**Six-axis arc welding arm: product brief**

**Who needs it and why**
- Small and middling metal shops buy a welding cell from our catalogue to replace hand welding of frames and brackets.
- They need an arm that goes round a workpiece and carries the torch and wire feeder.

**Volume and price**
- 400 a year.
- Middle of the market: cost matters, but not at the expense of a steady torch.

**Performance**
- Payload 8 kg, its centre 100 mm beyond the tool face.
- Reach 1598 mm, from the base's turning axis to the wrist centre.
- Wire feeder of 10 kg carried on the arm; its bracket has four M8 screws at 26 × 104 mm.
- Speed: at least 150°/s at the three large joints, 330°/s at the next two and 500°/s at the tool.
- Range: at least 150° each way at the base, 230° in all at the elbow, and a full turn each way at the tool.
- Returns to a taught point within 0.1 mm.

**Fits and supply**
- Tool face to ISO 9409-1-40-4-M6.
- Four M16 floor anchors on a 300 mm square; the base fits a 550 × 450 mm plinth.
- Cabinet supply: 200 V three-phase for 4 kW of motors, and 24 V.
- Two cabinet cables, for SAE AS50151 sockets 28-21 (power) and 20-29 (signals).

**Handling and service**
- No more than 230 kg, and liftable by a shop crane.
- Every joint holds its pose when power fails.
- Positions survive 18 months without power. Any battery is changed on the installed arm.

**Surroundings**
- Indoors, 5 to 40 °C, with spatter and grinding dust.
- One shift a day, with cables flexing on every cycle.
- Robot safety to ISO 10218-1, together with the cabinet.

**Design reasoning**

The torch sizes the small joints and the reach sizes the large ones, so I start at the tool and work down to the floor.

**A wrist short enough for its own motors**

Eight kilograms, 100 mm beyond the tool face, has to be held by the bend joint. I could leave the last two motors at the elbow and drive the wrist through nested shafts and bevel gears, but their play would sit right behind the torch. I put the motors in the wrist.

A motor in line with the bend axis has to stand wholly ahead of it. That takes 37 mm of hub, 92 mm of motor and 81 mm from motor face to tool face: 210 mm. The payload then asks 8 × 9.81 × 0.31 = 24 N m, and the hand's own weight takes the total to about 28 N m, which is everything a flat size 20 strain wave reducer is rated for. I set the tool axis 45 mm aside instead, so the motor lies past the bend axis and the tool face comes back to 145 mm. Payload and hand now ask 22 of 28 N m. The price is that the last three axes no longer meet in one point, so the controller must solve poses by iteration.

The 150 W bend motor drives its 100 to 1 reducer by a 1 to 1 belt. At 375°/s it runs at 6250 of its 6500 rpm. The tool motor, 100 W through 50 to 1, gives 0.32 × 50 × 0.7 = 11 N m. That holds 8 kg up to 140 mm off the tool axis.

**Forearm and elbow**

With the hand bent square, the roll joint sees the same 22 N m; I rate it at 33. A motor on the roll axis would block the wrist's leads, so the 400 W motor stands beside it and drives a hollow reducer through 40 and 64 teeth. Total reduction is 80 to 1, and 370°/s needs 4930 rpm. The reducer's seals eat a good part of that motor's torque, which is why I keep the rating modest. What chooses the reducer is its bearing: the forearm tips it with about 360 N m in hard acceleration, against 580 allowed.

The forearm tube is 102 mm outside and 92 mm inside. Even 360 N m gives only 360/35.2 cm³ = 10 MPa, so stiffness and castable walls set its size.

For the elbow I consider a parallel link from a motor at the shoulder. It would take weight off the arm, but a parallelogram locks at its dead centres and gives less than 180°, and the brief wants 230°. So the 750 W motor sits on the elbow axis with a 141 to 1 cycloidal reducer. It gives 270 N m against about 180 N m at full stretch.

**Shoulder and turret**

At full stretch the shoulder holds, by estimated masses and levers: upper arm 28 kg at 0.35 m, elbow 21 at 0.72, forearm 10 at 1.19, hand 3.5 at 1.5, feeder 10 at 0.9 and torch 8 at 1.68. That is about 630 N m. A 750 W motor through 161 to 1 gives 2.4 × 161 × 0.8 = 309 N m and fails. The 1.3 kW motor gives 795.

This also settles the arm's metal. The upper arm's casting weighs about 15 kg in aluminium. In iron it would add some 25 kg, raise the shoulder's load to about 715 N m and bring the robot to the brink of 230 kg. The castings beyond the shoulder are therefore A356 aluminium, heat treated to T6. Base and turret are iron, where weight costs the motors little and stiffness is cheap.

The base joint must let cables through. A motor on its axis would send them round the outside of the pedestal, among the spatter. I use a hollow reducer and stand the motor 108 mm off the axis, on a pinion and centre gear of 24 and 84 teeth. The cables twist over about half a metre: 170° in 0.5 m is 340° a metre, and torsion cable allows 360°. At least 170/360 = 0.47 m must therefore stay free between the clamps. The gears' 0.12 mm of play becomes 0.12/84/32.54 × 1598 = 0.07 mm at the wrist. That is a large share of 0.1 mm, so this pair is hobbed from steel already quenched and tempered, and no heat distorts it afterwards.

The reducer's bearing carries the whole arm. At the shoulder's peak it sees 2390 N m, plus 80 kg × 9.81 × 0.16 m = 126 N m. With the arm upright, some 2.3 kN of inertia acts 0.29 m above it as well. That makes about 3.2 kN m, against 3.5 allowed for short peaks. So thin a margin on estimated masses shows nothing yet: a folded arm pushes harder for the same torque, and everyday accelerations must stay within the bearing's lasting 1.76 kN m. Both have to be worked out pose by pose, and the shoulder's peak torque lowered where they fail.

**Stops, and two awkward buffers**

The base joint needs almost a full turn, so a pin under the turret meets a steel tongue behind the pedestal at 171°. The drive's peak puts 1225/0.125 = 9.8 kN on the tongue, or about 200 MPa at its root in S355. In a runaway it bends and absorbs the energy, and two screws release it for renewal.

Shoulder and elbow stop on urethane. The front shoulder buffer has only 136 mm of lever, so the drive alone presses it with 17.6 kN and a runaway with perhaps 50. Those 50 kN would tip the base reducer's bearing with 50 × 0.136 = 6.8 kN m, about twice its rating, so that reducer must be checked after such a crash. A 20 mm web ties its seat to the turret's side wall. I accept that hard spot's short lever because the arm's own edge can then serve as the striker, but not the overload of a bearing that carries the whole arm. The back buffer, with 205 mm of lever, would tip it harder still. Before release both must become longer, softer ones that keep a runaway within the bearing's 3.5 kN m; their stroke has to be worked out, and may cost the shoulder some range.

**Making 400 a year**

Sand casting suits the housings: patterns are affordable at this number, dies are not, and welded boxes would need many hours each. It asks for draft, 2.5 mm of stock on most machined faces, and cores that can be held and cleaned out. The turret takes several cores, which is the price of putting two motors, two reducers and the cable way in one piece. Shafts are turned, and plates are laser cut. Motors, reducers, bearings, seals, belts and connectors are bought.

**Cables across the big joints**

From turret to elbow both looms share a 36 mm sleeve, clamped at each end and at both mouths of a tunnel through the upper arm. I want a bend radius of 3.5 × 36 = 126 mm. A free loop closes to a radius of about a ninth of its length, so each joint gets 1200 mm. My estimate still dips to about 123 mm in mid-range at the elbow, which is a miss. Before release that loop must grow to about 1200 × 126/123 = 1230 mm and its sweep be worked out again. The sleeve is also inspected there at each service. The loops also swing out to about 580 mm from the arm's centre plane, and the cell must keep that side clear.

**Assembly and service**

The first reducer and centre gear go into the turret, which is set on the base and screwed from below. Shoulder drive and upper arm follow. The elbow is built on a bench with both its drives, and so is the wrist; the forearm tube joins them. The belts go on with their motors slid inward in slotted mountings. The harness is drawn in from the base before its clamps close. The battery board hangs on its own lid, so the sockets stay in place when cells are changed. Dots across each joint restore its zero.

**Check against the brief**

- Reach: met; payload: met in torque. 160 + 690 + √(125² + 737²) = 1598 mm, and every joint has the torque for the load at its worst pose. The tilting ratings of the shoulder, elbow and bend reducers are still to be confirmed with their supplier, and the base bearing's load is open as told above. The feeder has its four M8 holes on the elbow.
- Speeds: met, at 170, 170, 175, 370, 375 and 600°/s, all within the motors' limits.
- Ranges: met, with ±170° at the base, 265° at the elbow and ±400° at the tool.
- Return within 0.1 mm: to be tested. The encoders sit on the motors and cannot see play in the reducers.
- Mass: met at 203 kg, with threads in the turret for two M12 eyebolts, each allowed 240 kg at 45° by DIN 580.
- Plinth, anchors and sockets: met; the base covers 470 × 376 mm.
- Tool face: met. The four M6 threads on 40 mm, the 6 mm dowel hole, the 25 mm recess and the 50 mm rim fit. A 60 mm rim would be 10 mm over the standard and leave tools only the recess to centre in. At 50 mm all the way back, it would end level with the edge of the seal behind it. So the front 9 mm are turned to 50 mm, and a 60 mm collar behind them shelters the seal from spatter.
- Supply: met, with 4.0 kW of motors at 200 V, and brakes and lamp at 24 V.
- Holding without power: to be tested. Every motor has a brake, and the shoulder's must hold 630/161 = 3.9 N m.
- Position memory: met on paper. Two 2.7 Ah cells at 0.3 mA last 18,000 hours, about two years, and their lid opens on the installed arm.
- Spatter, dust, temperature and cable life: to be tested, the last with the longer loop at the elbow.
- ISO 10218-1: missed at the shoulder, where a runaway into the stops overloads the base bearing; the model still has the short, hard buffers. The rest is to be tested with the cabinet. The wrist has no hard stops and relies on the controller's limits.
- Price: not costed.

design.py (build123d, millimetres) builds the pieces and their assembly, and ends with product, the parts list, where each made piece names the folder of its shop programs. Its other words: bodies: what moves as one, the first standing still; joins: how the copies of a body hold; joints: a tree, each at 0 in the pose drawn; couples: gears, screws, belts and cables; cables: drawn only; order: each copy with the way it comes from, and how far; show: about six seconds of the product at work; stands: false if it is held, hung or bolted down; mounted: what a wall, door or bench holds; carries: the load of its use; yearly: how many are made in a year; spec: the ratings, loads, sizes and flows of such a product; turn: leaves its place by turning; drives: what moves each axis; tools: tool points with their payload; unit: two parts of one bought reducer or screw. Part 1 of 5:

FILE: design.py
"""A six-axis arc welding arm: 8 kg payload, 1598 mm reach."""

import math
from functools import cache
from typing import NamedTuple

from build123d import *


# ---------------------------------------------------------------- Axes
# The arm reaches toward -x, the motor caps face -y, the upper arm stands on the +y side.
SHOULDER_X, SHOULDER_Z = -160, 450
UPPER_ARM = 690  # axis 2 to axis 3
ELBOW_RISE = 125  # axis 3 to axis 4
FOREARM = 737  # axis 3 to axis 5, along axis 4
HAND_OFFSET = 45  # axis 5 to axis 6
HAND_LENGTH = 145  # axis 5 to the tool face
TURN_RANGE, SHOULDER_RANGE, ELBOW_RANGE = [-170, 170], [-90, 155], [-80, 185]
RUN_OUT = 1  # degrees from the end of a range to its stop

SHOULDER = Pos(SHOULDER_X, 0, SHOULDER_Z)
ELBOW = SHOULDER * Pos(0, 0, UPPER_ARM)
WRIST = ELBOW * Pos(-FOREARM, 0, ELBOW_RISE)

STOCK = 2.5  # left on a casting's machined faces
DRAFT, LEAST_DRAFT = 1.5, 1.1  # degrees
LEAD_IN = 0.6  # chamfer of bores and spigots
SLIP = 0.03  # play of a pilot, off the shaft
SHAFT_PLAY = 0.02  # of a ground shaft or pilot
PRESS = 0.03  # interference of a press fit between ground faces
TIGHT = 0.02  # of a bearing's inner ring or a dowel
BOND, FLOAT = 0.03, 1  # an outer ring's play for retaining compound, and its room along the axis
RING_CORD, RING_GROOVE = 2, (2.8, 1.5)  # an O-ring, and the width and depth of its groove
SUB = Mode.SUBTRACT

# ---------------------------------------------------------------- Threads and holes
PITCH = {3: 0.5, 4: 0.7, 5: 0.8, 6: 1.0, 8: 1.25, 10: 1.5, 12: 1.75}
CLEAR = {3: 3.4, 4: 4.5, 5: 5.5, 6: 6.6, 8: 9, 10: 11}
NOTCH, NOTCH_RUN = 8.5, 12  # the open seat of an M4 in a cover's rim: its width, and how far it runs outward
HEAD = {3: 5.5, 4: 7, 5: 8.5, 6: 10, 8: 13, 10: 16}
SOCKET = {3: 2.5, 4: 3, 5: 4, 6: 5, 8: 6, 10: 8}
WASHER = {4: (4.3, 9, 0.8), 5: (5.3, 10, 1), 6: (6.4, 12, 1.6), 10: (10.5, 20, 2)}  # bore, outside, thickness
LOCK_WASHER = (4.1, 7.6, 0.9)
STOP_SOCKET = (22, 24)  # takes a stop's shear off its screw
BIG_PORT, BIG_PORT_SEAT = (14, 1.5), 22  # thread and spot face of the grease ports of axis 1
SLEEVE_D, ENTRY_HOLE, ENTRY_SPAN = 36, 44, 68  # the looms' sleeve; the hole for it in a wall and the screws of its entry clamp
LEAD_HOLE, LEAD_SPAN = 20, 31  # the same for the entries that grip the wrist's leads
END_WASHER = {3: (3.2, 12, 2.5), 4: (4.3, 20, 2.5), 8: (8.4, 30, 8)}
KEYWAY = {2: (1.2, 1), 5: (3, 2.3), 6: (3.5, 2.8)}  # DIN 6885: depth in the shaft, in the hub


class Holes(NamedTuple):
    """Like holes that enter one face; the face's z points out of the metal."""

    face: Plane
    spots: list
    d: float
    depth: float  # of the full diameter or the thread
    pitch: float = 0  # tapped
    reamed: bool = False
    sink: tuple = ()  # counterbore: diameter, depth

    @property
    def drill(self):
        return round(self.d - self.pitch + 0.001, 1) if self.pitch else round(self.d - (0.5 if self.d > 13 else 0.2) * self.reamed, 1)

    @property
    def drilled(self):
        return self.depth + 3 * self.pitch + 0.5 * self.reamed

    def seats(self, above=0.0, frame=Location()):
        return [frame * self.face.location * Pos(x, y, above) for x, y in self.spots]


def tapped(face, spots, m, depth, pitch=None):
    return Holes(face, spots, m, depth, pitch or PITCH[m])


def clearance(face, spots, m, depth, sunk=0):
    return Holes(face, spots, CLEAR[m], depth, sink=(HEAD[m] + 1.5, sunk) if sunk else ())


def dowel_hole(face, spot, d, sink=()):
    return Holes(face, [spot], d, round(1.25 * d + 1), reamed=True, sink=sink)


def grease_port(face, spots, depth):
    return tapped(face, spots, 10, depth, 1)


def big_port(face, depth):
    """A grease port of axis 1, and its way."""
    thread = tapped(face, [(0, 0)], BIG_PORT[0], 13, BIG_PORT[1])
    return thread, Holes(face, [(0, 0)], thread.drill, depth)


def origin_mark(face):
    """A dot on one side of a joint. It is in line with its mate on the other side when the axis stands at 0"""
    return Holes(face, [(0, 0)], 3, 0.8)


def entry_spots(centre, angle):
    return circle_of(ENTRY_SPAN, 2, angle, centre)


def lead_entry_holes(face, depth, angle=0, centre=(0, 0)):
    return tapped(face, circle_of(LEAD_SPAN, 2, angle, centre), 3, depth)


def ring_step(d):
    """The step at the mouth of a bore that holds an O-ring round its pilot."""
    return d + 2 * RING_GROOVE[0], RING_GROOVE[1]


def circle_of(pcd, count, start=0.0, centre=(0, 0)):
    return [polar(pcd / 2, start + k * 360 / count, centre) for k in range(count)]


def polar(r, angle, centre=(0, 0)):
    return centre[0] + r * math.cos(math.radians(angle)), centre[1] + r * math.sin(math.radians(angle))


def between(a, b, share):
    return tuple(p + (q - p) * share for p, q in zip(a, b))


def bearing_to(a, b):
    return math.degrees(math.atan2(b[1] - a[1], b[0] - a[0]))


def corners(x, y, centre=(0, 0)):
    return [(centre[0] + i * x, centre[1] + k * y) for i, k in ((1, 1), (-1, 1), (-1, -1), (1, -1))]


# ---------------------------------------------------------------- Planes and sketches
def plan(z, x=0, y=0):
    """Looks up; its coordinates are x, y."""
    return Plane((x, y, z), (1, 0, 0), (0, 0, 1))


def under(z, x=0, y=0):
    """Looks down; its coordinates are x, -y."""
    return Plane((x, y, z), (1, 0, 0), (0, 0, -1))


def near(y, x=0, z=0):
    """Looks toward -y; its coordinates are x, z."""
    return Plane((x, y, z), (1, 0, 0), (0, -1, 0))


def far(y, x=0, z=0):
    """Looks toward +y; its coordinates are x, -z."""
    return Plane((x, y, z), (1, 0, 0), (0, 1, 0))


def rear(x, y=0, z=0):
    """Looks toward +x; its coordinates are y, z."""
    return Plane((x, y, z), (0, 1, 0), (1, 0, 0))


def upright(x):
    """Looks toward +x; its coordinates are z, -y."""
    return Plane((x, 0, 0), (0, 0, 1), (1, 0, 0))


def front(x, y=0, z=0):
    """Looks toward -x; its coordinates are -y, z."""
    return Plane((x, y, z), (0, -1, 0), (-1, 0, 0))


def flipped(points):
    return [(p[0], -p[1], *p[2:]) for p in points]


def outline(plane, points):
    """A closed sketch through corners (x, y) or (x, y, radius)."""
    if sum(a[0] * b[1] - a[1] * b[0] for a, b in zip(points, [*points[1:], points[0]])) < 0:
        points = points[::-1]
    spots, turns = [Vector(p[0], p[1]) for p in points], []
    for k, p in enumerate(points):
        here, a, b = spots[k], (spots[k - 1] - spots[k]).normalized(), (spots[(k + 1) % len(spots)] - spots[k]).normalized()
        r, half = p[2] if len(p) > 2 else 0, math.radians(a.get_angle(b)) / 2
        turns.append((here + a * (r / math.tan(half)), here + (a + b).normalized() * (r / math.sin(half) - r), here + b * (r / math.tan(half))) if r else (here, None, here))
    edges = []
    for (start, middle, end), following in zip(turns, turns[1:] + turns[:1]):
        if middle:
            edges.append(Edge.make_three_point_arc(start, middle, end))
        if (following[0] - end).length > 1e-6:
            edges.append(Edge.make_line(end, following[0]))
    return Face(Wire(edges)).moved(plane.location)


def arcs(plane, chain):
    """A closed sketch, anticlockwise, of lines (two points) and arcs (three)."""
    return Face(Wire([Edge.make_line(*p) if len(p) == 2 else Edge.make_three_point_arc(*p) for p in chain])).moved(plane.location)


def oblong(plane, x0, x1, y0, y1, r=0):
    return outline(plane, [(x0, y0, r), (x1, y0, r), (x1, y1, r), (x0, y1, r)])


def crowned(x0, x1, y0, y1, r=0):
    """The corners of an oblong that draws both ways along x: its two other sides rise to a parting line"""
    x, rise = (x0 + x1) / 2, (x1 - x0) / 2 * math.tan(math.radians(LEAST_DRAFT))
    return [(x0, y0, r), (x, y0 - rise), (x1, y0, r), (x1, y1, r), (x, y1 + rise), (x0, y1, r)]


def disc(plane, r, centre=(0, 0)):
    return Face(Wire.make_circle(r, Plane(plane.from_local_coords((*centre, 0)), plane.x_dir, plane.z_dir)))


def turn(points, plane=Plane.XY, mode=Mode.ADD):
    """Revolves the half section (radius, height) about the plane's z."""
    revolve(outline(Plane(plane.origin, plane.x_dir, -plane.y_dir), points), Axis(plane.origin, plane.z_dir), mode=mode)


def rod(d, z0, z1, lead_in=(0, 0), mode=Mode.ADD):
    """Adds a round step along z, with a chamfer at either end."""
    r, (a, b) = d / 2, lead_in
    turn([(0, z0), *([(r - a, z0), (r, z0 + a)] if a else [(r, z0)]), *([(r, z1 - b), (r - b, z1)] if b else [(r, z1)]), (0, z1)], mode=mode)


def keyway(d, key, z0, z1):
    """Cuts a hub's keyway, toward +x."""
    extrude(oblong(plan(z0), 0, d / 2 + KEYWAY[key][1], -key / 2, key / 2), z1 - z0, mode=SUB)


def bore(face, *steps):
    """Sinks a stepped bore, (diameter, depth) from the mouth inward, with a lead-in at each step."""
    points, top = [(0, 0.0)], 0
    for d, depth in steps:
        points += [(d / 2 + LEAD_IN, -top), (d / 2, -top - LEAD_IN), (d / 2, -depth)]
        top = depth
    turn([*points, (0, -top)], face, SUB)


def face_off(face, sketch=None, r=400, height=2 * STOCK):
    """Takes the machining stock off a face."""
    extrude(sketch or disc(face, r), height, mode=SUB)


def notch_seats(holes, ways):
    """A plane on each screw's seat, whose x points out over the rim."""
    return [Plane(seat * Rot(0, 0, way)) for seat, way in zip(holes.seats(), ways)]


def notch(seats, height):
    """Cuts the screws' seats, open toward the rim."""
    r = NOTCH / 2
    for seat in seats:
        extrude(arcs(seat, [((NOTCH_RUN, r), (0, r)), ((0, r), (-r, 0), (0, -r)), ((0, -r), (NOTCH_RUN, -r)), ((NOTCH_RUN, -r), (NOTCH_RUN, r))]), height, mode=SUB)


def drill(*sets):
    """Sinks holes, with their drill points, threads and counterbores."""
    for h in sets:
        point = h.drill / 2 / math.tan(math.radians(59))
        mouth = [(h.sink[0] / 2, 0), (h.sink[0] / 2, -h.sink[1]), (h.d / 2, -h.sink[1])] if h.sink else [(h.d / 2, 0)]
        pilot = [(h.drill / 2, -h.depth), (h.drill / 2, -h.drilled)] if h.drill < h.d else []
        tool = Solid.revolve(outline(Plane.XZ, [(0, 0), *mouth, (h.d / 2, -h.depth), *pilot, (0, -h.drilled - point)]), 360, Axis.Z)
        add([tool.moved(seat) for seat in h.seats()], mode=SUB)


def threads(*sets):
    """The tapped holes of a bought unit."""
    return [{"male": False, "d": h.d, "pitch": h.pitch, "from": list(a.position), "to": list(b.position)} for h in sets for a, b in zip(h.seats(), h.seats(-h.depth))]


# ---------------------------------------------------------------- Sizes of the bought drives
# Motors and reducers have the sizes and ratings of their class, not those of one maker's type
class Servo(NamedTuple):
    """An AC servo motor with brake and absolute encoder. Origin on the flange face, shaft along +z, plugs toward +x."""

    rating: str
    grams: float
    square: float
    length: float
    flange: float
    pilot: float
    pilot_h: float
    pcd: float
    screw: int
    shaft: float
    shoulder: float
    shaft_end: float
    key: int
    key_length: float
    end_screw: int
    plug: float

    @property
    def spots(self):
        return circle_of(self.pcd, 4, 45)

    @property
    def key_seat(self):
        return rear(self.shaft / 2 - KEYWAY[self.key][0], 0, (self.shoulder + self.shaft_end) / 2).location * Rot(0, 0, 90)

    @property
    def end_hole(self):
        return tapped(plan(self.shaft_end), [(0, 0)], self.end_screw, 2.5 * self.end_screw)

    @property
    def plugs(self):
        """The middles of the power and brake plug and of the encoder plug."""
        return Vector((self.square + self.plug) / 2, 0, -0.5 * self.length), Vector(0.36 * self.square + self.plug / 2, 0, -0.9 * self.length)

    @property
    def plug_sizes(self):
        """Both plugs are round, and slim enough to be drawn through the joints on their leads."""
        return 1.25 * self.plug, self.plug


SERVO_130 = Servo("1300 W, 6.2 N m, up to 5000 rpm", 8200, square=130, length=160, flange=12, pilot=110, pilot_h=6, pcd=145, screw=8, shaft=22, shoulder=10, shaft_end=55, key=6, key_length=32, end_screw=8, plug=16)
SERVO_80 = Servo("750 W, 2.4 N m, up to 5000 rpm", 3100, square=80, length=148, flange=8, pilot=70, pilot_h=3, pcd=90, screw=5, shaft=19, shoulder=5, shaft_end=35, key=6, key_length=20, end_screw=5, plug=12)
SERVO_60 = Servo("400 W, 1.27 N m, up to 5000 rpm", 1600, square=60, length=120, flange=7, pilot=50, pilot_h=3, pcd=70, screw=4, shaft=14, shoulder=8, shaft_end=30, key=5, key_length=16, end_screw=4, plug=10)
SERVO_40 = Servo("100 W, 0.32 N m, up to 6000 rpm, moulded-on leads", 660, square=40, length=92, flange=5, pilot=30, pilot_h=2.5, pcd=46, screw=3, shaft=8, shoulder=6, shaft_end=25, key=2, key_length=10, end_screw=3, plug=8)
SERVO_40_LONG = SERVO_40._replace(rating="150 W, 0.48 N m, up to 6500 rpm", grams=780, length=104)


class Reducer(NamedTuple):
    """A reducer with its own output bearing. Origin on the flange's seat, output toward +z."""

    name: str
    ratio: float
    grams: float
    flange: float
    flange_z: tuple
    bolts: tuple  # circle, count, thread
    spigot: float
    body: float
    body_z: tuple
    output: float
    output_z: float
    out_bolts: tuple
    shaft: tuple  # the input's steps: diameter, from, to
    hollow: float = 0
    rings: tuple = ()  # bores of the O-rings under the flange and in the output face

    @property
    def spots(self):
        return circle_of(self.bolts[0], self.bolts[1], 180 / self.bolts[1])

    @property
    def out_spots(self):
        return circle_of(self.out_bolts[0], self.out_bolts[1], 180 / self.out_bolts[1])

    @property
    def out_holes(self):
        return tapped(plan(self.output_z), self.out_spots, self.out_bolts[2], 2 * self.out_bolts[2])

    @property
    def dowel(self):
        return self.out_bolts[0] / 2, 0


REDUCER_1 = Reducer("cycloidal reducer, hollow, size 50, 32.54 to 1, 490 N m, tilting moment 1764 N m, 3528 N m for a moment", 32.54, 14600, flange=222, flange_z=(0, 20), bolts=(204, 8, 10), spigot=176, body=176, body_z=(-12, 48),
                    output=140, output_z=56, out_bolts=(112, 8, 10), shaft=((116, -24, -14), (72, -14, 50)), hollow=52, rings=(182, 80))
REDUCER_2 = Reducer("cycloidal reducer, size 110, 161 to 1, 1078 N m", 161, 17400, flange=246, flange_z=(0, 18), bolts=(228, 16, 8), spigot=196, body=188, body_z=(-51, 27),
                    output=160, output_z=35, out_bolts=(126, 12, 10), shaft=((40, -65, -15), (24, -15, 25)), hollow=25, rings=(204, 100))
REDUCER_3 = Reducer("cycloidal reducer, size 40, 141 to 1, 412 N m", 141, 8500, flange=184, flange_z=(0, 18), bolts=(166, 12, 6), spigot=146, body=138, body_z=(-33, 25),
                    output=116, output_z=33, out_bolts=(90, 8, 10), shaft=((32, -52, -17), (18, -17, 23)), hollow=19, rings=(150, 64))
# Reducer 4 carries forearm, wrist and payload: 103 N m of tilting moment at rest, 360 N m when axes 2 and 3 reach full speed together in 0.3 s.
REDUCER_4 = Reducer("strain wave reducer, sealed, hollow unit 32, 50 to 1, 76 N m, bore 36, crossed roller bearing for a tilting moment of 580 N m", 50, 4360, flange=147, flange_z=(0, 11), bolts=(132, 12, 5), spigot=115, body=115, body_z=(-32.5, 20),
                    output=97, output_z=25, out_bolts=(72, 12, 5), shaft=((54, -39.5, -25), (78, -25, -7), (44, -7, 24)), hollow=36)
REDUCER_5 = Reducer("strain wave reducer, sealed, flat, size 20, 100 to 1, 28 N m", 100, 800, flange=90, flange_z=(-7, 0), bolts=(82, 12, 3), spigot=70, body=70, body_z=(-12, 10),
                    output=58, output_z=15, out_bolts=(44, 8, 4), shaft=((8, -24, -13), (12, -13, -7), (34, -7, 2)))
MAIN_DOWEL, ARM_DOWEL = 8, 5  # clock the three main links, and the forearm's pieces
DIAMOND_PIN = (20, 8, 7.96, 1.6)  # a main dowel's length, that of its shank, its head and the head's lands, which leave 0.09 each way toward the pilot
PIN_COLLAR, PIN_COLLAR_SEAT = (11, 2), (12, 2.2)  # its collar, and the counterbore in which the carrier shuts that in
BELT_PITCH, BELT_W = 3, 9  # HTD 3M


# ================================================================ Base
FOOT, FOOT_H, FOOT_R = 376, 24, 16
ANCHOR_SQUARE, ANCHOR_HOLE = 300, 18  # for four M16 anchors
PEDESTAL_R, PEDESTAL_H, PEDESTAL_BLEND = 153, 161, 18
BOX_HALF, BOX_END, BOX_TOE, BOX_TOP = 114, 282, 30, 145  # connector box, its back sloping at 45 degrees
BOX_WALL_X, BOX_WALL = 205, 12  # seat of the connector plate
PLATE_W, PLATE_H, PLATE_Z, PLATE_T = 176, 90, 53, 4
RECESS_R, DECK_Z, DECK_T = 139, 96, 16
CARRIER_SEAT, CARRIER_RIM, DECK_BOSS_Z, DECK_BOSS_R = 107, 111, 78, 72
GUIDE_D, GUIDE_BORE, GUIDE_FLANGE, GUIDE_FLANGE_T = 48, 42, 78, 5  # tube round the loom
STOP_R, TURN_STOP_Z, TURN_STOP_SCREWS = 125, 141, 90  # circle of the turret's stop pin; seat of the stop that it meets, and the span of its screws
STOP_BOSS_X, STOP_BOSS_HALF, STOP_SLOT, STOP_SLOT_R = 180, 64, 40, 9  # the boss behind the pedestal that holds that stop in a slot, which is rounded below it
INLET_Z, INLET_RIB, GREASE_WELL, GREASE_RISER = 92, 12, (76, 3), 33  # grease enters under reducer 1 and leaves above it
SOCKET_YS, SOCKET_BUNDLES = (-57, -5), (29, 15)  # the power and the signal socket, and the clamp that squeezes the three cables of each before they twist
BASE_CLAMP_X, BASE_CLAMP_Z, CLAMP_RIB = 165, 68, (145, 177, -60, 25)  # the clamps' seat, and the rib under the roof that bears it
CLAMP_BAND, CLAMP_LINER, CLAMP_W, CLAMP_EAR = 1, 2.5, 20, 9  # a rubber-lined loop clamp

PLATE_FACE = rear(BOX_WALL_X, 0, PLATE_Z)
LID_Y, LID_W = 52, 72  # the battery lid lies on the plate, beside the sockets
PLATE_SPOTS, LID_SPOTS = corners(40.5, 38, (-40.5, 0)), corners(29, 38, (LID_Y, 0))
STOP_FACE = rear(STOP_BOSS_X, 0, (TURN_STOP_Z + PEDESTAL_H) / 2)
GUIDE_SPOTS = circle_of(64, 4, 45)
INLET_FACE = far(PEDESTAL_R - 3, 0, INLET_Z)


def clamp_reach(d):
    """From the middle of a loop clamp: down to its seat, and across to its screw."""
    r = d / 2 + CLAMP_LINER + CLAMP_BAND
    return r, r + CLAMP_EAR


BASE_HOLES = {
    "anchors": Holes(plan(FOOT_H), corners(ANCHOR_SQUARE / 2, ANCHOR_SQUARE / 2), ANCHOR_HOLE, FOOT_H + 4),
    "drains": Holes(plan(DECK_Z), circle_of(224, 4, 20), 8, DECK_T + 2),
    "carrier": clearance(under(DECK_BOSS_Z), REDUCER_1.out_spots, 10, CARRIER_RIM - DECK_BOSS_Z),
    "dowel": dowel_hole(plan(CARRIER_SEAT), REDUCER_1.dowel, MAIN_DOWEL - TIGHT, PIN_COLLAR_SEAT),
    "guide": tapped(under(DECK_BOSS_Z), GUIDE_SPOTS, 5, 13),
    "plate": tapped(PLATE_FACE, PLATE_SPOTS, 5, 11),
    "lid": tapped(PLATE_FACE, LID_SPOTS, 5, 11),
    "stop": tapped(STOP_FACE, circle_of(TURN_STOP_SCREWS, 2), 10, 22),
    "clamps": tapped(under(BASE_CLAMP_Z), flipped([(BASE_CLAMP_X, y + clamp_reach(d)[1]) for y, d in zip(SOCKET_YS, SOCKET_BUNDLES)]), 6, 12),
    **dict(zip(("grease", "grease way"), big_port(INLET_FACE, INLET_FACE.origin.Y - GREASE_RISER - 1))),
    "grease riser": Holes(plan(CARRIER_SEAT), [(0, GREASE_RISER)], 8, CARRIER_SEAT - INLET_Z),
    "origin": origin_mark(front(2.3 - PEDESTAL_R, 0, PEDESTAL_H - 8)),
}


@cache
def base_outer():
    with BuildPart() as box:
        extrude(oblong(plan(-STOCK), 60, BOX_END, -BOX_HALF, BOX_HALF, 6), BOX_TOP + 10, taper=1)
        slope = [(0, -10), (BOX_END + 10, -10), (BOX_END + 10, BOX_TOE - 10), (BOX_END + BOX_TOE - BOX_TOP, BOX_TOP, 20), (0, BOX_TOP)]
        extrude(outline(near(0), slope), 200, both=True, mode=Mode.INTERSECT)
        inside = BOX_HALF - BOX_WALL + 1  # two cheeks guard the plugs
        extrude(oblong(under(BOX_TOP), BOX_WALL_X - 5, 330, -inside, inside, 10), BOX_TOP + 10, taper=1, mode=SUB)
    with BuildPart() as base:
        extrude(oblong(plan(-STOCK), -FOOT / 2, FOOT / 2, -FOOT / 2, FOOT / 2, FOOT_R), FOOT_H + STOCK, taper=2)
        fillet(base.faces().sort_by(Axis.Z)[-1].edges(), 3)
        toe = PEDESTAL_R + PEDESTAL_BLEND + 2
        turn([(0, 10), (toe, 10), (toe, FOOT_H), (PEDESTAL_R, FOOT_H, PEDESTAL_BLEND), (PEDESTAL_R - 2.5, PEDESTAL_H, 2), (0, PEDESTAL_H)])
        add(box.part)
        extrude(oblong(plan(PEDESTAL_H), STOP_R - 5, STOP_BOSS_X + STOCK, -STOP_BOSS_HALF, STOP_BOSS_HALF, 5), -38, taper=-DRAFT)
        extrude(oblong(PLATE_FACE.offset(STOCK), -PLATE_W / 2, PLATE_W / 2, -PLATE_H / 2, PLATE_H / 2, 6), -10)
        rim = CARRIER_RIM + STOCK  # the reducer's recess, with its seat
        turn([(0, 170), (RECESS_R + 3, 170), (RECESS_R, DECK_Z, 6), (83, DECK_Z, 4), (82, rim), (67.5, rim), (67, CARRIER_SEAT + STOCK), (0, CARRIER_SEAT + STOCK)], mode=SUB)
        extrude(oblong(plan(INLET_Z + INLET_RIB), -INLET_RIB, INLET_RIB, 70, RECESS_R + 6), -INLET_RIB, taper=-10)  # round the grease way
    return base.part


@cache
def base_room():
    roof, boss = DECK_Z - DECK_T, DECK_BOSS_Z - STOCK
    with BuildPart() as room:
        hole = GUIDE_D / 2 - STOCK
        turn([(0, -STOCK), (RECESS_R + 2, -STOCK), (RECESS_R, roof, 8), (DECK_BOSS_R + 3, roof), (DECK_BOSS_R, boss), (hole, boss), (hole, CARRIER_RIM), (0, CARRIER_RIM)])
        extrude(oblong(plan(-STOCK), 90, BOX_WALL_X - BOX_WALL - 3, -BOX_HALF + BOX_WALL, BOX_HALF - BOX_WALL, 10), roof + STOCK, taper=1)
        extrude(oblong(plan(roof - 5), 150, BOX_WALL_X - BOX_WALL - 5, -98, 98, 8), 27)
        extrude(oblong(PLATE_FACE.offset(STOCK), -82, 82, -31, 31, 8), -30)  # window
        for angle in (65, 135, 225, 295):  # ribs under the deck
            rib = Plane((0, 0, 0), (*polar(1, angle), 0), (*polar(1, angle - 90), 0))
            extrude(outline(rib, [(DECK_BOSS_R + 6, roof + 1), (RECESS_R + 5, roof + 1), (RECESS_R + 5, 30)]), 5, both=True, mode=SUB)
        extrude(oblong(plan(BASE_CLAMP_Z), *CLAMP_RIB, 4), 40, taper=-DRAFT, mode=SUB)
    return room.part


def make_base():
    with BuildPart() as base:
        add(base_outer())
        add(base_room(), mode=SUB)
        face_off(under(0))
        face_off(under(DECK_BOSS_Z), r=DECK_BOSS_R + 4)
        face_off(plan(CARRIER_RIM), r=86)
        face_off(PLATE_FACE, oblong(PLATE_FACE, -PLATE_W / 2 - 1, PLATE_W / 2 + 1, -PLATE_H / 2 - 1, PLATE_H / 2 + 1))
        bore(plan(CARRIER_RIM), (REDUCER_1.output, CARRIER_RIM - CARRIER_SEAT), (GREASE_WELL[0], CARRIER_RIM - CARRIER_SEAT + GREASE_WELL[1]))
        face_off(INLET_FACE, r=BIG_PORT_SEAT / 2)
        extrude(oblong(rear(STOP_R), -STOP_SLOT / 2, STOP_SLOT / 2, TURN_STOP_Z - STOP_SLOT_R, PEDESTAL_H + 2 * STOP_SLOT_R, STOP_SLOT_R), BOX_WALL_X - STOP_R, mode=SUB)
        face_off(plan(TURN_STOP_Z), oblong(plan(TURN_STOP_Z), STOP_BOSS_X, BOX_WALL_X, -BOX_HALF - 1, BOX_HALF + 1), height=30)
        bore(under(DECK_BOSS_Z), ring_step(GUIDE_D), (GUIDE_D, CARRIER_SEAT - DECK_BOSS_Z + 1))
        drill(*BASE_HOLES.values())
    return base.part


# ================================================================ Turret
TURRET_Z, SKIRT_R, SKIRT_TOP, SKIRT_BLEND = 163, 155, 245, 70
SIDE_NEAR, SIDE_FAR, TURRET_WALL = -130, 70, 10
DRUM_R, DRUM_END, DRUM_FACE, DRUM_FLANGE_R = 107, -140, 75, 126
LUG_X, LUG_Y, LUG_Z, LUG_T = 115, 147, 185, 12  # four tooling corners on the skirt
HOOD_X, HOOD_TOP, HOOD_FOOT, HOOD_WALL, HOOD_GAP = 233, 449, 238, 4, 1.5
HOOD_LUG_Z, HOOD_LUG_X = 425, 38
WALL_EDGE = [(55, 403), (108, 345, 200), (130, HOOD_FOOT)]  # the side walls' curved back edge
FLOOR_Z, MOTOR_1_Z, MOTOR_1_ANGLE = 246, 250, -15
GEAR_MODULE, GEAR_TEETH, PINION_TEETH, GEAR_Z, GEAR_W = 2, 84, 24, 195, 20
GEAR_ROOF, GEAR_BEARING, GUIDE_SEAL = 220, (60, 78, 10), (GUIDE_D, 70, 8)
GEAR_BEARING_Z, GUIDE_SEAL_TOP = 222, 242
PINION_ROOM, PINION_WELL = (31, 178), (13, 174)  # radius and floor of the pinion's pocket, and of the well for its screw's head
MOTOR_2_Y, MOTOR_2_WALL, INPUT_SEAL_2 = 0, 22, (40, 62, 7)
TURRET_EXIT, EXIT_TURN = (-100, 272), 160  # of the looms' sleeve, below the reach of the arm's edges
LEAD_CLAMP, LEAD_BUNDLE = (-34, -78, 386), 19  # squeezes the leads of motors 1 and 2 above their twisting length
GREASE_Z, GREASE_2, STOP_PIN_SEAT = 208, (0, 79), (22, 45)
SHELF_Z, SHELF_FRONT, SHELF_SIDE, DECK_TOP = 264, -150, 166, 230  # the cable deck beside the drum: its walls and its floor
BUFFER, BUFFER_Y = (50, 40), 120  # the arm's own edges meet one buffer at each end of axis 2
BACK_BUFFER_X, FRONT_BUFFER, FRONT_BUFFER_LEAN = 45, (-144, 246), -46
BUFFER_WEB, BUFFER_WEB_W = (-136, -102), 20  # ties the front buffer's seat to the side wall: top and foot of its slope, and its width
EYES, EYE_SEAT = ((SHOULDER_X, -11, 582), (6, 35, 463)), 28  # two M12 eyebolts lift the robot, one each side of its centre of mass
CAP_2_PCD, MOTOR_2_SEAT_R, MOTOR_1_PAD, SPIGOT_DEPTH = 188, 87.5, (66, 31), 15
EAR_PAD, EAR_Z = (HOOD_X - 24, HOOD_X - 8, -60, 20), 232  # the back of the hood is screwed down from below

MOTOR_1_AT = polar(GEAR_MODULE * (GEAR_TEETH + PINION_TEETH) / 2, MOTOR_1_ANGLE)
DRUM = far(0, SHOULDER_X, SHOULDER_Z)
HOOD_LUGS = [(HOOD_LUG_X, SIDE_NEAR - 11), (HOOD_LUG_X, SIDE_FAR + 11)]
HOOD_EARS = [(sum(EAR_PAD[:2]) / 2, y) for y in (-50, 10)]
CAP_2_SPOTS = circle_of(CAP_2_PCD, 4)
OUTLET_FACE = far(SKIRT_R, 0, GREASE_Z)
BUFFER_SEATS = [plan(DECK_TOP, BACK_BUFFER_X, BUFFER_Y), plan(FRONT_BUFFER[1], FRONT_BUFFER[0], BUFFER_Y).rotated((0, FRONT_BUFFER_LEAN, 0))]
EYE_FACES = [plan(z, x, y) for x, y, z in EYES]
LEAD_CLAMP_SEAT = rear(LEAD_CLAMP[0] - clamp_reach(LEAD_BUNDLE)[0], LEAD_CLAMP[1] + clamp_reach(LEAD_BUNDLE)[1], LEAD_CLAMP[2])
TURRET_HOLES = {
    "reducer 1": tapped(under(TURRET_Z), circle_of(*REDUCER_1.bolts[:2], 22.5 - MOTOR_1_ANGLE), 10, 18),
    "stop pin": Holes(under(TURRET_Z), [(-STOP_R, 0)], STOP_PIN_SEAT[0], STOP_PIN_SEAT[1], reamed=True),
    **{f"buffer {k + 1}": tapped(seat, [(0, 0)], 10, 20) for k, seat in enumerate(BUFFER_SEATS)},
    **{f"eye {k + 1}": tapped(face, [(0, 0)], 12, 22) for k, face in enumerate(EYE_FACES)},
    "entry": tapped(far(SIDE_FAR), flipped(entry_spots(TURRET_EXIT, EXIT_TURN)), 5, TURRET_WALL + 2),
    "clamp": tapped(LEAD_CLAMP_SEAT, [(0, 0)], 6, 12),
    "origin 1": origin_mark(front(-SKIRT_R, 0, TURRET_Z + 7)),
    "origin 2": origin_mark(front(SHOULDER_X - DRUM_FLANGE_R, DRUM_FACE - 6, SHOULDER_Z)),
    "motor 1": tapped(plan(MOTOR_1_Z, *MOTOR_1_AT), SERVO_130.spots, 8, 15),
    "reducer 2": tapped(DRUM.offset(DRUM_FACE), REDUCER_2.spots, 8, 14),
    "motor 2": tapped(near(MOTOR_2_Y, SHOULDER_X, SHOULDER_Z), SERVO_130.spots, 8, 15),
    "cap": tapped(near(DRUM_END, SHOULDER_X, SHOULDER_Z), CAP_2_SPOTS, 4, 10),
    "hood lugs": tapped(plan(HOOD_LUG_Z), HOOD_LUGS, 5, 11),
    "hood ears": clearance(under(EAR_Z), flipped(HOOD_EARS), 5, MOTOR_1_Z - EAR_Z + 3),
    "tooling": Holes(plan(FLOOR_Z), [(186, -110), (186, 50)], 8, 12),
    **dict(zip(("grease 1", "grease way"), big_port(OUTLET_FACE, 68))),
    "grease 2": grease_port(near(MOTOR_2_Y, SHOULDER_X, SHOULDER_Z), [GREASE_2], MOTOR_2_WALL - MOTOR_2_Y + 2),
}


def motor_pad(z, grow=0):
    half, corner = MOTOR_1_PAD
    return oblong(plan(z, *MOTOR_1_AT), -half - grow, half + grow, -half - grow, half + grow, corner + grow)


@cache
def turret_outer():
    with BuildPart() as neck:  # leans forward from the skirt to the drum
        loft([disc(plan(SKIRT_TOP - 8), SKIRT_R - 4), disc(plan(380), SKIRT_R - 4, (-92, 0))])
        extrude(oblong(plan(200), -300, -20, SIDE_NEAR, SIDE_FAR), 200, mode=Mode.INTERSECT)
    with BuildPart() as turret:
        turn([(0, TURRET_Z - STOCK), (SKIRT_R, TURRET_Z - STOCK), (SKIRT_R, SKIRT_TOP, SKIRT_BLEND), (SKIRT_R - 27, SKIRT_TOP + 32), (0, SKIRT_TOP + 32)])
        extrude(oblong(plan(DECK_TOP), -200, 200, SIDE_FAR, 200), 60, mode=SUB)
        extrude(oblong(plan(FLOOR_Z), 100, 200, SIDE_NEAR - 6, SIDE_FAR + 6), 40, mode=SUB)
        extrude(oblong(plan(HOOD_FOOT - 1), 120, 200, SIDE_FAR, SIDE_FAR + 7), 50, mode=SUB)
        add(neck.part)
        slope = polar(DRUM_R - 4, 50, (SHOULDER_X, SHOULDER_Z))
        side = [(-70, HOOD_FOOT), (SHOULDER_X, SHOULDER_Z - 60), (SHOULDER_X, SHOULDER_Z), slope, (4, HOOD_TOP + 1, 30), (20, HOOD_TOP + 1), (20, HOOD_LUG_Z - 3), (55, HOOD_LUG_Z - 3), *WALL_EDGE]
        extrude(outline(near(SIDE_FAR), side), SIDE_FAR - SIDE_NEAR)
        extrude(outline(near(SIDE_NEAR + 1), [(-30, 255), (-30, 386, 6), (50, 386, 6), (50, 255)]), 4)  # raised panel
        drum = [(0, DRUM_END - STOCK), (DRUM_R, DRUM_END - STOCK), (DRUM_R, 46, 6), (DRUM_FLANGE_R, 58, 8), (DRUM_FLANGE_R, DRUM_FACE + STOCK), (0, DRUM_FACE + STOCK)]
        turn(drum, DRUM)
        extrude(oblong(EYE_FACES[0].offset(STOCK), -EYE_SEAT / 2, EYE_SEAT / 2, -19, 19, 4), -34)  # lifting pads
        extrude(disc(EYE_FACES[1].offset(STOCK), EYE_SEAT / 2), -18)
        extrude(oblong(plan(LUG_Z), -LUG_X, LUG_X, -LUG_Y, LUG_Y, 5), LUG_T)
        extrude(disc(plan(LUG_Z), 7, (LUG_X - 8, 8 - LUG_Y)), -10, taper=5)  # stud under the rear near corner
        extrude(oblong(plan(FLOOR_Z - 10), 100, HOOD_X - 6, SIDE_NEAR, SIDE_FAR, 18), 10)  # floor under the hood
        extrude(oblong(plan(FLOOR_Z - 18), 100, MOTOR_1_AT[0] + 66, MOTOR_1_AT[1] - 66, MOTOR_1_AT[1] + 66, 14), 10)
        extrude(motor_pad(FLOOR_Z), MOTOR_1_Z + STOCK - FLOOR_Z)
        extrude(oblong(plan(EAR_Z), *EAR_PAD, 6), MOTOR_1_Z + STOCK - EAR_Z)
        for x, y in HOOD_LUGS:
            extrude(oblong(plan(HOOD_LUG_Z + STOCK), x - 15, x + 15, y - (8 if y < 0 else 19), y + (19 if y < 0 else 8), 6), -20)
        extrude(outline(rear(SHELF_FRONT), [(20, 218), (168, 218, 6), (182, SHELF_Z, 4), (20, SHELF_Z)]), 110)  # cable deck
        extrude(oblong(plan(DECK_TOP), SHELF_FRONT + 8, 0, SIDE_FAR, SHELF_SIDE, 6), 60, mode=SUB)
        extrude(outline(near(SHELF_SIDE), [(SHELF_FRONT + 12, SHELF_Z), (SHELF_FRONT + 24, DECK_TOP + 6, 8), (0, DECK_TOP + 6), (0, SHELF_Z)]), -30, mode=SUB)  # way out for the sleeve
        extrude(oblong(BUFFER_SEATS[1], -30, 60, -BUFFER[0] / 2 - 6, BUFFER[0] / 2 + 6), 40, mode=SUB)
        extrude(outline(near(BUFFER_Y), [*(polar(BUFFER[0] / 2, way - FRONT_BUFFER_LEAN, FRONT_BUFFER) for way in (0, 180)), (SHELF_FRONT + 4, 218), (-96, 218), (-96, DECK_TOP)]), BUFFER[0] / 2 + 6, both=True)
        web = [(SHELF_FRONT + 4, DECK_TOP - 4), (SHELF_FRONT + 4, SHELF_Z), (BUFFER_WEB[0], SHELF_Z), (BUFFER_WEB[1], DECK_TOP), (BUFFER_WEB[1], DECK_TOP - 4)]
        extrude(outline(near(BUFFER_Y - BUFFER[0] / 2 - 6), web), BUFFER_WEB_W)
        extrude(oblong(plan(SHELF_Z - 20), -166, -146, 50, 84, 4), 54)  # rib under the drum
        extrude(disc(front(-166, 69, SHELF_Z + 12), 8), 8, taper=5)
        extrude(disc(OUTLET_FACE.offset(STOCK), BIG_PORT_SEAT / 2 + 1), -14)
    return turret.part


@cache
def turret_room():
    inside_near, inside_far = SIDE_NEAR + TURRET_WALL, SIDE_FAR - TURRET_WALL
    x, y = MOTOR_1_AT
    with BuildPart() as bay:  # behind the drum, open toward the hood
        slope = polar(DRUM_R - 4 - TURRET_WALL, 50, (SHOULDER_X, SHOULDER_Z))
        side = [(-58, FLOOR_Z, 10), (-135, 372), slope, (0, HOOD_TOP - 9, 20), (140, HOOD_TOP - 9), (140, FLOOR_Z)]
        extrude(outline(near(inside_far), side), inside_far - inside_near)
        extrude(outline(near(inside_far), [(-50, FLOOR_Z), (-136, FLOOR_Z, 10), (-196, 360), (-50, 360)]), inside_far + 62)
        extrude(disc(DRUM, DRUM_R - 1), 200, both=True, mode=SUB)
        extrude(motor_pad(FLOOR_Z), MOTOR_1_Z + STOCK - FLOOR_Z, mode=SUB)
        extrude(disc(EYE_FACES[1], EYE_SEAT / 2 - 1), -35, mode=SUB)
        extrude(oblong(LEAD_CLAMP_SEAT, -clamp_reach(LEAD_BUNDLE)[1] - 6, 10, -11, 11, 4), -45, mode=SUB)
    with BuildPart() as groove:  # lightens the skirt from below
        turn([(118, TURRET_Z - STOCK), (SKIRT_R - 11, TURRET_Z - STOCK), (SKIRT_R - 12.5, DECK_TOP - 10, 8), (119.5, DECK_TOP - 10, 8)])
        for centre, r in ((MOTOR_1_AT, 56), ((-STOP_R, 0), 30), ((0, 131), 18), ((BACK_BUFFER_X, BUFFER_Y), 18)):
            extrude(disc(plan(150), r, centre), 100, taper=-LEAST_DRAFT, mode=SUB)
    with BuildPart() as room:
        add(bay.part)
        extrude(oblong(plan(MOTOR_1_Z + STOCK), 100, x + 70, y - 70, y + 70), 30)
        spigot, seal = REDUCER_1.spigot / 2 - STOCK, GUIDE_SEAL[1] / 2 - STOCK
        turn([(0, TURRET_Z - STOCK), (spigot, TURRET_Z - STOCK), (spigot, TURRET_Z + SPIGOT_DEPTH - 2), (91, TURRET_Z + SPIGOT_DEPTH), (91, GEAR_ROOF, 4), (seal, GEAR_ROOF), (seal, 240), (27, 240), (27, 255), (0, 255)])
        pilot, (pocket, floor) = SERVO_130.pilot / 2 - STOCK, PINION_ROOM
        turn([(0, PINION_WELL[1]), PINION_WELL, (PINION_WELL[0] + 4, floor), (pocket, floor, 6), (pocket, MOTOR_1_Z - 4), (pilot, MOTOR_1_Z - 4), (pilot, 255), (0, 255)], plan(0, x, y))
        add(groove.part)
        well, hole, chamber = DRUM_R - TURRET_WALL, INPUT_SEAL_2[0] / 2 + 4, REDUCER_2.spigot / 2 - STOCK
        turn([(0, DRUM_END - STOCK), (well, DRUM_END - STOCK), (well, MOTOR_2_Y - STOCK, 5), (hole, MOTOR_2_Y - STOCK), (hole, MOTOR_2_WALL), (chamber, MOTOR_2_WALL, 3), (chamber, DRUM_FACE + STOCK), (0, DRUM_FACE + STOCK)], DRUM)
        for spot in CAP_2_SPOTS:
            extrude(disc(near(DRUM_END - STOCK, SHOULDER_X, SHOULDER_Z), 4.5, spot), -20, mode=SUB)
        extrude(oblong(rear(SHOULDER_X + 70, 0, SHOULDER_Z), -118, -50, -45, 20, 10), 45)  # way for the leads of motor 2
        extrude(disc(near(inside_far - 5), ENTRY_HOLE / 2, TURRET_EXIT), -TURRET_WALL - 5)
    return room.part


def make_turret():
    x, y = MOTOR_1_AT
    with BuildPart() as turret:
        add(turret_outer())
        add(turret_room(), mode=SUB)
        face_off(under(TURRET_Z))
        bore(under(TURRET_Z), (REDUCER_1.spigot, SPIGOT_DEPTH))
        bore(under(GEAR_ROOF), (GEAR_BEARING[1] + BOND, GEAR_BEARING_Z + GEAR_BEARING[2] + FLOAT - GEAR_ROOF), (GUIDE_SEAL[1], GUIDE_SEAL_TOP - GEAR_ROOF))
        face_off(plan(MOTOR_1_Z), motor_pad(MOTOR_1_Z, 1))
        bore(plan(MOTOR_1_Z, x, y), ring_step(SERVO_130.pilot), (SERVO_130.pilot, SERVO_130.pilot_h + 0.5))
        face_off(plan(MOTOR_1_Z), oblong(plan(MOTOR_1_Z), *EAR_PAD))
        face_off(plan(HOOD_LUG_Z), oblong(plan(HOOD_LUG_Z), 21, 60, -160, 100))
        face_off(DRUM.offset(DRUM_FACE), r=DRUM_FLANGE_R + 1)
        bore(DRUM.offset(DRUM_FACE), (REDUCER_2.spigot, SPIGOT_DEPTH))
        bore(DRUM.offset(MOTOR_2_WALL), INPUT_SEAL_2[1:])
        face_off(near(DRUM_END, SHOULDER_X, SHOULDER_Z), r=DRUM_R + 1)
        face_off(near(MOTOR_2_Y, SHOULDER_X, SHOULDER_Z), r=MOTOR_2_SEAT_R)
        bore(near(MOTOR_2_Y, SHOULDER_X, SHOULDER_Z), (SERVO_130.pilot, SERVO_130.pilot_h + 0.5))
        face_off(OUTLET_FACE, r=BIG_PORT_SEAT / 2 + 2)
        for face, r in zip(EYE_FACES, (EYE_SEAT, EYE_SEAT / 2 + 1)):
            face_off(face, r=r)
        drill(*TURRET_HOLES.values())
    return turret.part


# ---------------------------------------------------------------- Hood over motor 1
# The walls have draft, and stand at their sizes level with the lugs
HOOD_NEAR, HOOD_FAR = SIDE_NEAR - HOOD_GAP - HOOD_WALL, SIDE_FAR + HOOD_GAP + HOOD_WALL
HOOD_PADS, HOOD_PAD_Z, HOOD_PAD_Y = (136, 198), (316, 382), HOOD_NEAR - 12  # two pads for the welding cable's clamp
HOOD_TAB, EAR_T, EAR_FACED = 8, 10, HOOD_X - HOOD_WALL - 1
HOOD_HOLES = {
    "lugs": clearance(plan(HOOD_LUG_Z + 2 * HOOD_TAB), HOOD_LUGS, 5, 2 * HOOD_TAB + 3),
    "ears": tapped(under(MOTOR_1_Z), flipped(HOOD_EARS), 5, EAR_T + 2),
    "pads": tapped(near(HOOD_PAD_Y), [(x, z) for x in HOOD_PADS for z in (HOOD_PAD_Z[0] + 12, HOOD_PAD_Z[1] - 12)], 6, 9),
}


def hood_box(inset):
    """The drafted box of the hood, drawn in by a wall's thickness."""
    flare = (HOOD_LUG_Z - HOOD_FOOT) * math.tan(math.radians(LEAST_DRAFT)) - inset
    with BuildPart() as box:
        extrude(oblong(plan(HOOD_FOOT), -10, HOOD_X - inset, HOOD_NEAR - flare, HOOD_FAR + flare, 24 - inset), HOOD_TOP - HOOD_FOOT - inset, taper=LEAST_DRAFT)
        fillet(box.faces().sort_by(Axis.Z)[-1].edges(), 7 - inset)
    return box.part


def hood_block(inset):
    """Its front follows the turret's walls."""
    with BuildPart() as block:
        add(hood_box(inset))
        start, edge = 20 + HOOD_GAP, [(x + HOOD_GAP, *rest) for x, *rest in WALL_EDGE]
        ahead = [(-70, HOOD_FOOT - 5), (-70, HOOD_TOP + 5), (start, HOOD_TOP + 5), (start, HOOD_LUG_Z + 1), (edge[0][0], HOOD_LUG_Z + 1), *edge[:2], (edge[2][0] + 1, HOOD_FOOT - 5)]
        extrude(outline(near(0), ahead), 200, both=True, mode=SUB)
    return block.part


def hood_lugs():
    for x, y in HOOD_LUGS:
        extrude(oblong(plan(HOOD_LUG_Z - STOCK), x - 15, x + 15, y - (8 if y < 0 else 12), y + (12 if y < 0 else 8), 6), 2 * HOOD_TAB + STOCK, taper=LEAST_DRAFT)


@cache
def hood_outer():
    with BuildPart() as hood:
        add(hood_block(0))
        for x in HOOD_PADS:
            extrude(oblong(near(HOOD_NEAR), x - 7, x + 7, *HOOD_PAD_Z, 3), HOOD_NEAR - HOOD_PAD_Y, taper=3)
        hood_lugs()
    return hood.part

@cache
def hood_room():
    with BuildPart() as solid:
        hood_lugs()
        extrude(oblong(plan(MOTOR_1_Z - STOCK), EAR_PAD[0], HOOD_X - 1, *EAR_PAD[2:], 1.5), EAR_T + STOCK)
    with BuildPart() as room:
        add(hood_block(HOOD_WALL))
        add(solid.part, mode=SUB)
    return room.part


def make_hood():
    with BuildPart() as hood:
        add(hood_outer())
        add(hood_room(), mode=SUB)
        face_off(under(HOOD_LUG_Z), oblong(under(HOOD_LUG_Z), 10, WALL_EDGE[0][0] + 1, -100, 160))
        face_off(under(MOTOR_1_Z), oblong(under(MOTOR_1_Z), EAR_PAD[0] - 1, EAR_FACED, -29, 69))
        drill(*HOOD_HOLES.values())
    return hood.part


# ---------------------------------------------------------------- Motor caps, standing on their rims
CAP_WALL = 4
CAP_2_R, CAP_2_TOP_R, CAP_2_H, CAP_2_SEAT = 104, 87, 32, 9
CAP_2_HOLES = clearance(plan(CAP_2_SEAT), CAP_2_SPOTS, 4, CAP_2_SEAT + 3)
CAP_2_NOTCHES = notch_seats(CAP_2_HOLES, [bearing_to((0, 0), spot) for spot in CAP_2_SPOTS])
CAP_3_FLANGE_R, CAP_3_FLANGE_T, CAP_3_R, CAP_3_TOP_R, CAP_3_H = 95, 6, 79, 54, 66
CAP_3_SPOTS = circle_of(173, 4, 45)
CAP_3_HOLES = clearance(plan(CAP_3_FLANGE_T), CAP_3_SPOTS, 4, CAP_3_FLANGE_T + 3, 2)


def shoulder_cap_outer():
    with BuildPart() as cap:
        turn([(0, -STOCK), (CAP_2_R + 0.2, -STOCK), (CAP_2_R, 3, 4), (CAP_2_TOP_R + 2, CAP_2_H, 7), (0, CAP_2_H)])
    return cap.part


def shoulder_cap_room():
    with BuildPart() as room:
        turn([(0, -STOCK), (CAP_2_R - 7, -STOCK), (CAP_2_TOP_R - 3, CAP_2_H - CAP_WALL, 5), (0, CAP_2_H - CAP_WALL)])
        for spot in CAP_2_SPOTS:
            extrude(disc(plan(-STOCK), 8, spot), CAP_2_H + STOCK, mode=SUB)
    return room.part


def make_shoulder_cap():
    with BuildPart() as cap:
        add(shoulder_cap_outer())
        add(shoulder_cap_room(), mode=SUB)
        face_off(under(0))
        notch(CAP_2_NOTCHES, CAP_2_H)
        drill(CAP_2_HOLES)
    return cap.part


def elbow_cap_outer():
    with BuildPart() as cap:
        turn([(0, -STOCK), (CAP_3_FLANGE_R + 0.3, -STOCK), (CAP_3_FLANGE_R, CAP_3_FLANGE_T, 1.5), (CAP_3_R, CAP_3_FLANGE_T, 2), (CAP_3_TOP_R + 3, CAP_3_H, 7), (0, CAP_3_H)])
    return cap.part


def elbow_cap_room():
    with BuildPart() as room:
        turn([(0, -STOCK), (CAP_3_R - 2, -STOCK), (CAP_3_TOP_R, CAP_3_H - CAP_WALL, 4), (0, CAP_3_H - CAP_WALL)])
    return room.part


def make_elbow_cap():
    with BuildPart() as cap:
        add(elbow_cap_outer())
        add(elbow_cap_room(), mode=SUB)
        face_off(under(0))
        drill(CAP_3_HOLES)
    return cap.part


# ================================================================ Upper arm, about the shoulder axis
ARM_FACE, ARM_EDGE, ARM_RIDGE, ARM_WALL = 105, 135, 203, 9
ARM_RIM, ARM_KNEE = (150, 19), 178  # the bevelled rim round the hubs, its height and inset; the height of the cheeks where they leave the hubs
ARM_SEAT, ARM_BOLT_FACE = 110, 130
HUB_2_R, HUB_3_R = 114, 82
ARM_FRONT_R, ARM_BACK_R = 735, 840  # the hollow front edge and the bowed back, both tangent to the hubs
ARM_STATIONS = (30, 135, 240, 345, 450, 555, 660)
ARM_TUNNEL = (235, 480)  # the loom's tunnel is roofed between these heights
ARM_PAD = (30, 132, 280, 408)  # plate for the warning label
ARM_DISHES, ARM_GROOVE = (77, 59), 68  # the dish in which each hub's bolts lie, and the groove from there to the tunnel
ARM_GROOVES = (((36, 10), (104, ARM_TUNNEL[0] - ARM_GROOVE / 2)), ((18, UPPER_ARM - 6), (88, ARM_TUNNEL[1] + ARM_GROOVE / 2)))
ARM_FINGERS, ARM_FINGER_Y = (105, 595), 119  # the tunnel's core reaches into the front cheeks: how far, and its floor there
ARM_BOSSES = ((polar(144, 57), 57, 26), ((2, 528), 0, 12))  # on the inner face: place, lean, height
ARM_LUG, ARM_LUG_R, ARM_LUG_ANGLE = 26, 120, 280  # meets the elbow's two stops
ARM_GATE = (285, 345)  # pad for the welding cable's clamp
SPOT_FACE, HUB_RELIEF = 21, (44, 6)  # seats of the bolts and plugs; grease room over each carrier
ARM_CLAMP_AT, ARM_EARTH_AT = (0.97, 0.97), 0.4  # along the grooves: a clamp holds the sleeve at each mouth


def edge_centre(radius, way):
    """The centre of the front edge (way 1) or of the back (way -1)."""
    a, b = radius + way * HUB_2_R, radius + way * HUB_3_R
    z = (a * a - b * b + UPPER_ARM**2) / (2 * UPPER_ARM)
    return -math.sqrt(a * a - z * z), z


def edge_x(radius, way, z):
    x0, z0 = edge_centre(radius, way)
    return x0 + math.sqrt(radius**2 - (z - z0) ** 2)


GATE_X = edge_x(ARM_BACK_R, -1, sum(ARM_GATE) / 2) + 2
DISH_FLOOR = far(ARM_BOLT_FACE + STOCK)
GROOVE_FRAMES = [[DISH_FLOOR.location * Pos(*flipped([between(*groove, share)])[0]) * Rot(0, 0, 90 - bearing_to(*groove[::way])) for share in (at, ARM_EARTH_AT)] for groove, at, way in zip(ARM_GROOVES, ARM_CLAMP_AT, (1, -1))]
ARM_CLAMPS = [Plane(frames[0] * Pos(9 - ARM_GROOVE / 2, 0)) for frames in GROOVE_FRAMES]
HUBS = ((0, REDUCER_2), (UPPER_ARM, REDUCER_3))
JACK_SPOTS = flipped([spot for z, reducer in HUBS for spot in circle_of(reducer.out_bolts[0], 2, 90, (0, z))])
ARM_HOLES = {
    "shoulder": clearance(far(ARM_BOLT_FACE), REDUCER_2.out_spots, 10, ARM_BOLT_FACE - ARM_FACE + 1),
    "elbow": clearance(far(ARM_BOLT_FACE, 0, UPPER_ARM), REDUCER_3.out_spots, 10, ARM_BOLT_FACE - ARM_FACE + 1),
    "shoulder dowel": dowel_hole(near(ARM_SEAT), REDUCER_2.dowel, MAIN_DOWEL - TIGHT, PIN_COLLAR_SEAT),
    "elbow dowel": dowel_hole(near(ARM_SEAT, 0, UPPER_ARM), REDUCER_3.dowel, MAIN_DOWEL - TIGHT, PIN_COLLAR_SEAT),
    "grease": grease_port(far(ARM_BOLT_FACE), flipped([(0, 0), (0, UPPER_ARM)]), ARM_BOLT_FACE - ARM_SEAT + 2),
    **{f"clamp {k + 1}": tapped(seat, [(0, 0)], 6, 12) for k, seat in enumerate(ARM_CLAMPS)},
    "earth": tapped(Plane(GROOVE_FRAMES[1][1] * Pos(9 - ARM_GROOVE / 2, 0)), [(0, 0)], 4, 10),
    "gate": tapped(rear(GATE_X, ARM_FACE + 11, sum(ARM_GATE) / 2), [(0, -18), (0, 18)], 6, 10),
    "origin 2": origin_mark(front(-HUB_2_R, ARM_FACE + 6)),
    "origin 3": origin_mark(plan(UPPER_ARM + HUB_3_R, 0, ARM_FACE + 6)),
    "jacks": tapped(DISH_FLOOR, JACK_SPOTS, 8, ARM_BOLT_FACE + STOCK - ARM_SEAT + 3),  # to push the arm off its carriers
}


def arm_outline(y, inset):
    edges = []
    for radius, way in ((ARM_FRONT_R, 1), (ARM_BACK_R, -1)):
        x, z = edge_centre(radius, way)
        edges.append([polar(radius + way * inset, math.degrees(math.atan2(height - z, -x)), (x, z)) for height in (0, z, UPPER_ARM)])
    ahead, back = edges
    rim = [ahead, (ahead[2], (0, UPPER_ARM + HUB_3_R - inset), back[2]), back[::-1], (back[0], (0, inset - HUB_2_R), ahead[0])]
    return arcs(far(y), [flipped(arc) for arc in rim])


def arm_section(z, inset, floor):
    """Across the arm: a steep back, a flat ridge and a long facet down to the front edge."""
    x0, x1 = edge_x(ARM_FRONT_R, 1, z) + 5, edge_x(ARM_BACK_R, -1, z) - 5
    top = ARM_RIDGE - inset
    return outline(plan(z), [(x0 + inset, floor, 3), (x1 - inset, floor, 3), (x1 - inset - 1, ARM_EDGE + 4, 12), (x1 - 26 - 0.7 * inset, top, 16 - inset), (x0 + 84 + 0.4 * inset, top, 24 - inset), (x0 + inset + 1, ARM_EDGE - 1 - 0.4 * inset, 6)])


def arm_rise(inset):
    """From the front: the ridge rises steeply from both hubs."""
    (low, high), edge, knee, top = ARM_TUNNEL, ARM_EDGE - 4 - inset, ARM_KNEE - inset, ARM_RIDGE + 3 - inset
    return outline(rear(0), [(ARM_FACE, 32), (edge, 32), (knee, 92, 100), (top, low + 10, 150), (top, high - 10, 150), (knee - 5, UPPER_ARM - 88, 100), (edge, UPPER_ARM - 32), (ARM_FACE, UPPER_ARM - 32)])


@cache
def arm_outer():
    with BuildPart() as ridge:
        loft([arm_section(z, 0, ARM_FACE + 4) for z in ARM_STATIONS])
        extrude(arm_rise(0), 300, both=True, mode=Mode.INTERSECT)
    with BuildPart() as arm:
        loft([arm_outline(ARM_FACE, 0), arm_outline(ARM_EDGE - 3, 0.7), arm_outline(ARM_EDGE, 3), arm_outline(*ARM_RIM)], ruled=True)
        add(ridge.part)
        extrude(oblong(near(ARM_FACE), *ARM_PAD, 5), 3, taper=10)
        half = ARM_LUG / 2
        for (x, z), lean, height in (*ARM_BOSSES, (polar(ARM_LUG_R, ARM_LUG_ANGLE, (0, UPPER_ARM)), ARM_LUG_ANGLE, 16)):
            extrude(oblong(near(ARM_FACE, x, z).rotated((0, -lean, 0)), -half, half, -half, half, 4), height, taper=3)
        extrude(oblong(far(ARM_FACE), GATE_X - 12, GATE_X, -ARM_GATE[1], -ARM_GATE[0], 2), 22, taper=1)
    return arm.part


@cache
def arm_mouths():
    """A dish in each hub, and the groove that leads the sleeve from it into the tunnel."""
    with BuildPart() as mouths:
        for (z, _), r, groove in zip(HUBS, ARM_DISHES, ARM_GROOVES):
            ends = flipped(groove)
            with BuildSketch(DISH_FLOOR) as keyhole:
                with Locations(between(*ends, 0.5)):
                    SlotCenterToCenter(math.dist(*ends), ARM_GROOVE, bearing_to(*ends))
                with Locations((0, -z)):
                    Circle(r)
                fillet([v for edge in keyhole.edges().filter_by(GeomType.LINE) for v in edge.vertices() if math.dist((v.X, v.Y), (0, -z)) < r + 0.1], 30)
            extrude(amount=90, taper=-DRAFT)
    return mouths.part


@cache
def arm_room():
    low, high = ARM_TUNNEL
    with BuildPart() as reach:
        ends = [(ARM_FACE, low + 20), (ARM_BOLT_FACE + 8, low - 20, 30), (ARM_RIDGE, low - 20), (ARM_RIDGE, high + 20), (ARM_BOLT_FACE + 8, high + 20, 30), (ARM_FACE, high - 20)]
        extrude(outline(rear(0), ends), 300, both=True)
        for (a, b), tip, root in zip(ARM_GROOVES, ARM_FINGERS, (low + 20, high - 20)):
            x0, x1 = (between(a, b, (z - a[1]) / (b[1] - a[1]))[0] - ARM_GROOVE / 2 - ARM_WALL - 5 for z in (tip, root))
            extrude(outline(near(ARM_FINGER_Y), [(-HUB_2_R, root), (-HUB_2_R, tip), (x0, tip, 15), (x1, root)]), -100)
    with BuildPart() as room:
        loft([arm_section(z, ARM_WALL, ARM_FACE + 10) for z in ARM_STATIONS])
        extrude(arm_rise(ARM_WALL), 300, both=True, mode=Mode.INTERSECT)
        add(reach.part, mode=Mode.INTERSECT)
        add(arm_mouths())
        for z, _ in HUBS:
            extrude(disc(far(ARM_FACE, 0, z), HUB_RELIEF[0] / 2), ARM_SEAT - ARM_FACE + HUB_RELIEF[1], taper=DRAFT)
    return room.part


def make_upper_arm():
    with BuildPart() as arm:
        add(arm_outer())
        add(arm_room(), mode=SUB)
        for z, reducer in HUBS:
            bore(near(ARM_FACE, 0, z), (reducer.output, ARM_SEAT - ARM_FACE))
            for spot in [(0, 0), *reducer.out_spots]:
                face_off(far(ARM_BOLT_FACE), disc(far(ARM_BOLT_FACE, 0, z), SPOT_FACE / 2, spot), height=30)
        drill(*ARM_HOLES.values())
    return arm.part


# ================================================================ Elbow housing, about the elbow axis
ELBOW_NEAR, ELBOW_SHOULDER, ELBOW_FAR, ELBOW_WALL = -70, -58, 86, 6
ELBOW_FRONT, ELBOW_TOP, ELBOW_BACK = -228, 205, 86
BARREL_R, ROLL_R, RIM_Y = 92, 79.5, -77
SEAM_X, SEAM_SLOPE, SEAM_LENGTH, LIP_T = -145, 20, 270, 6
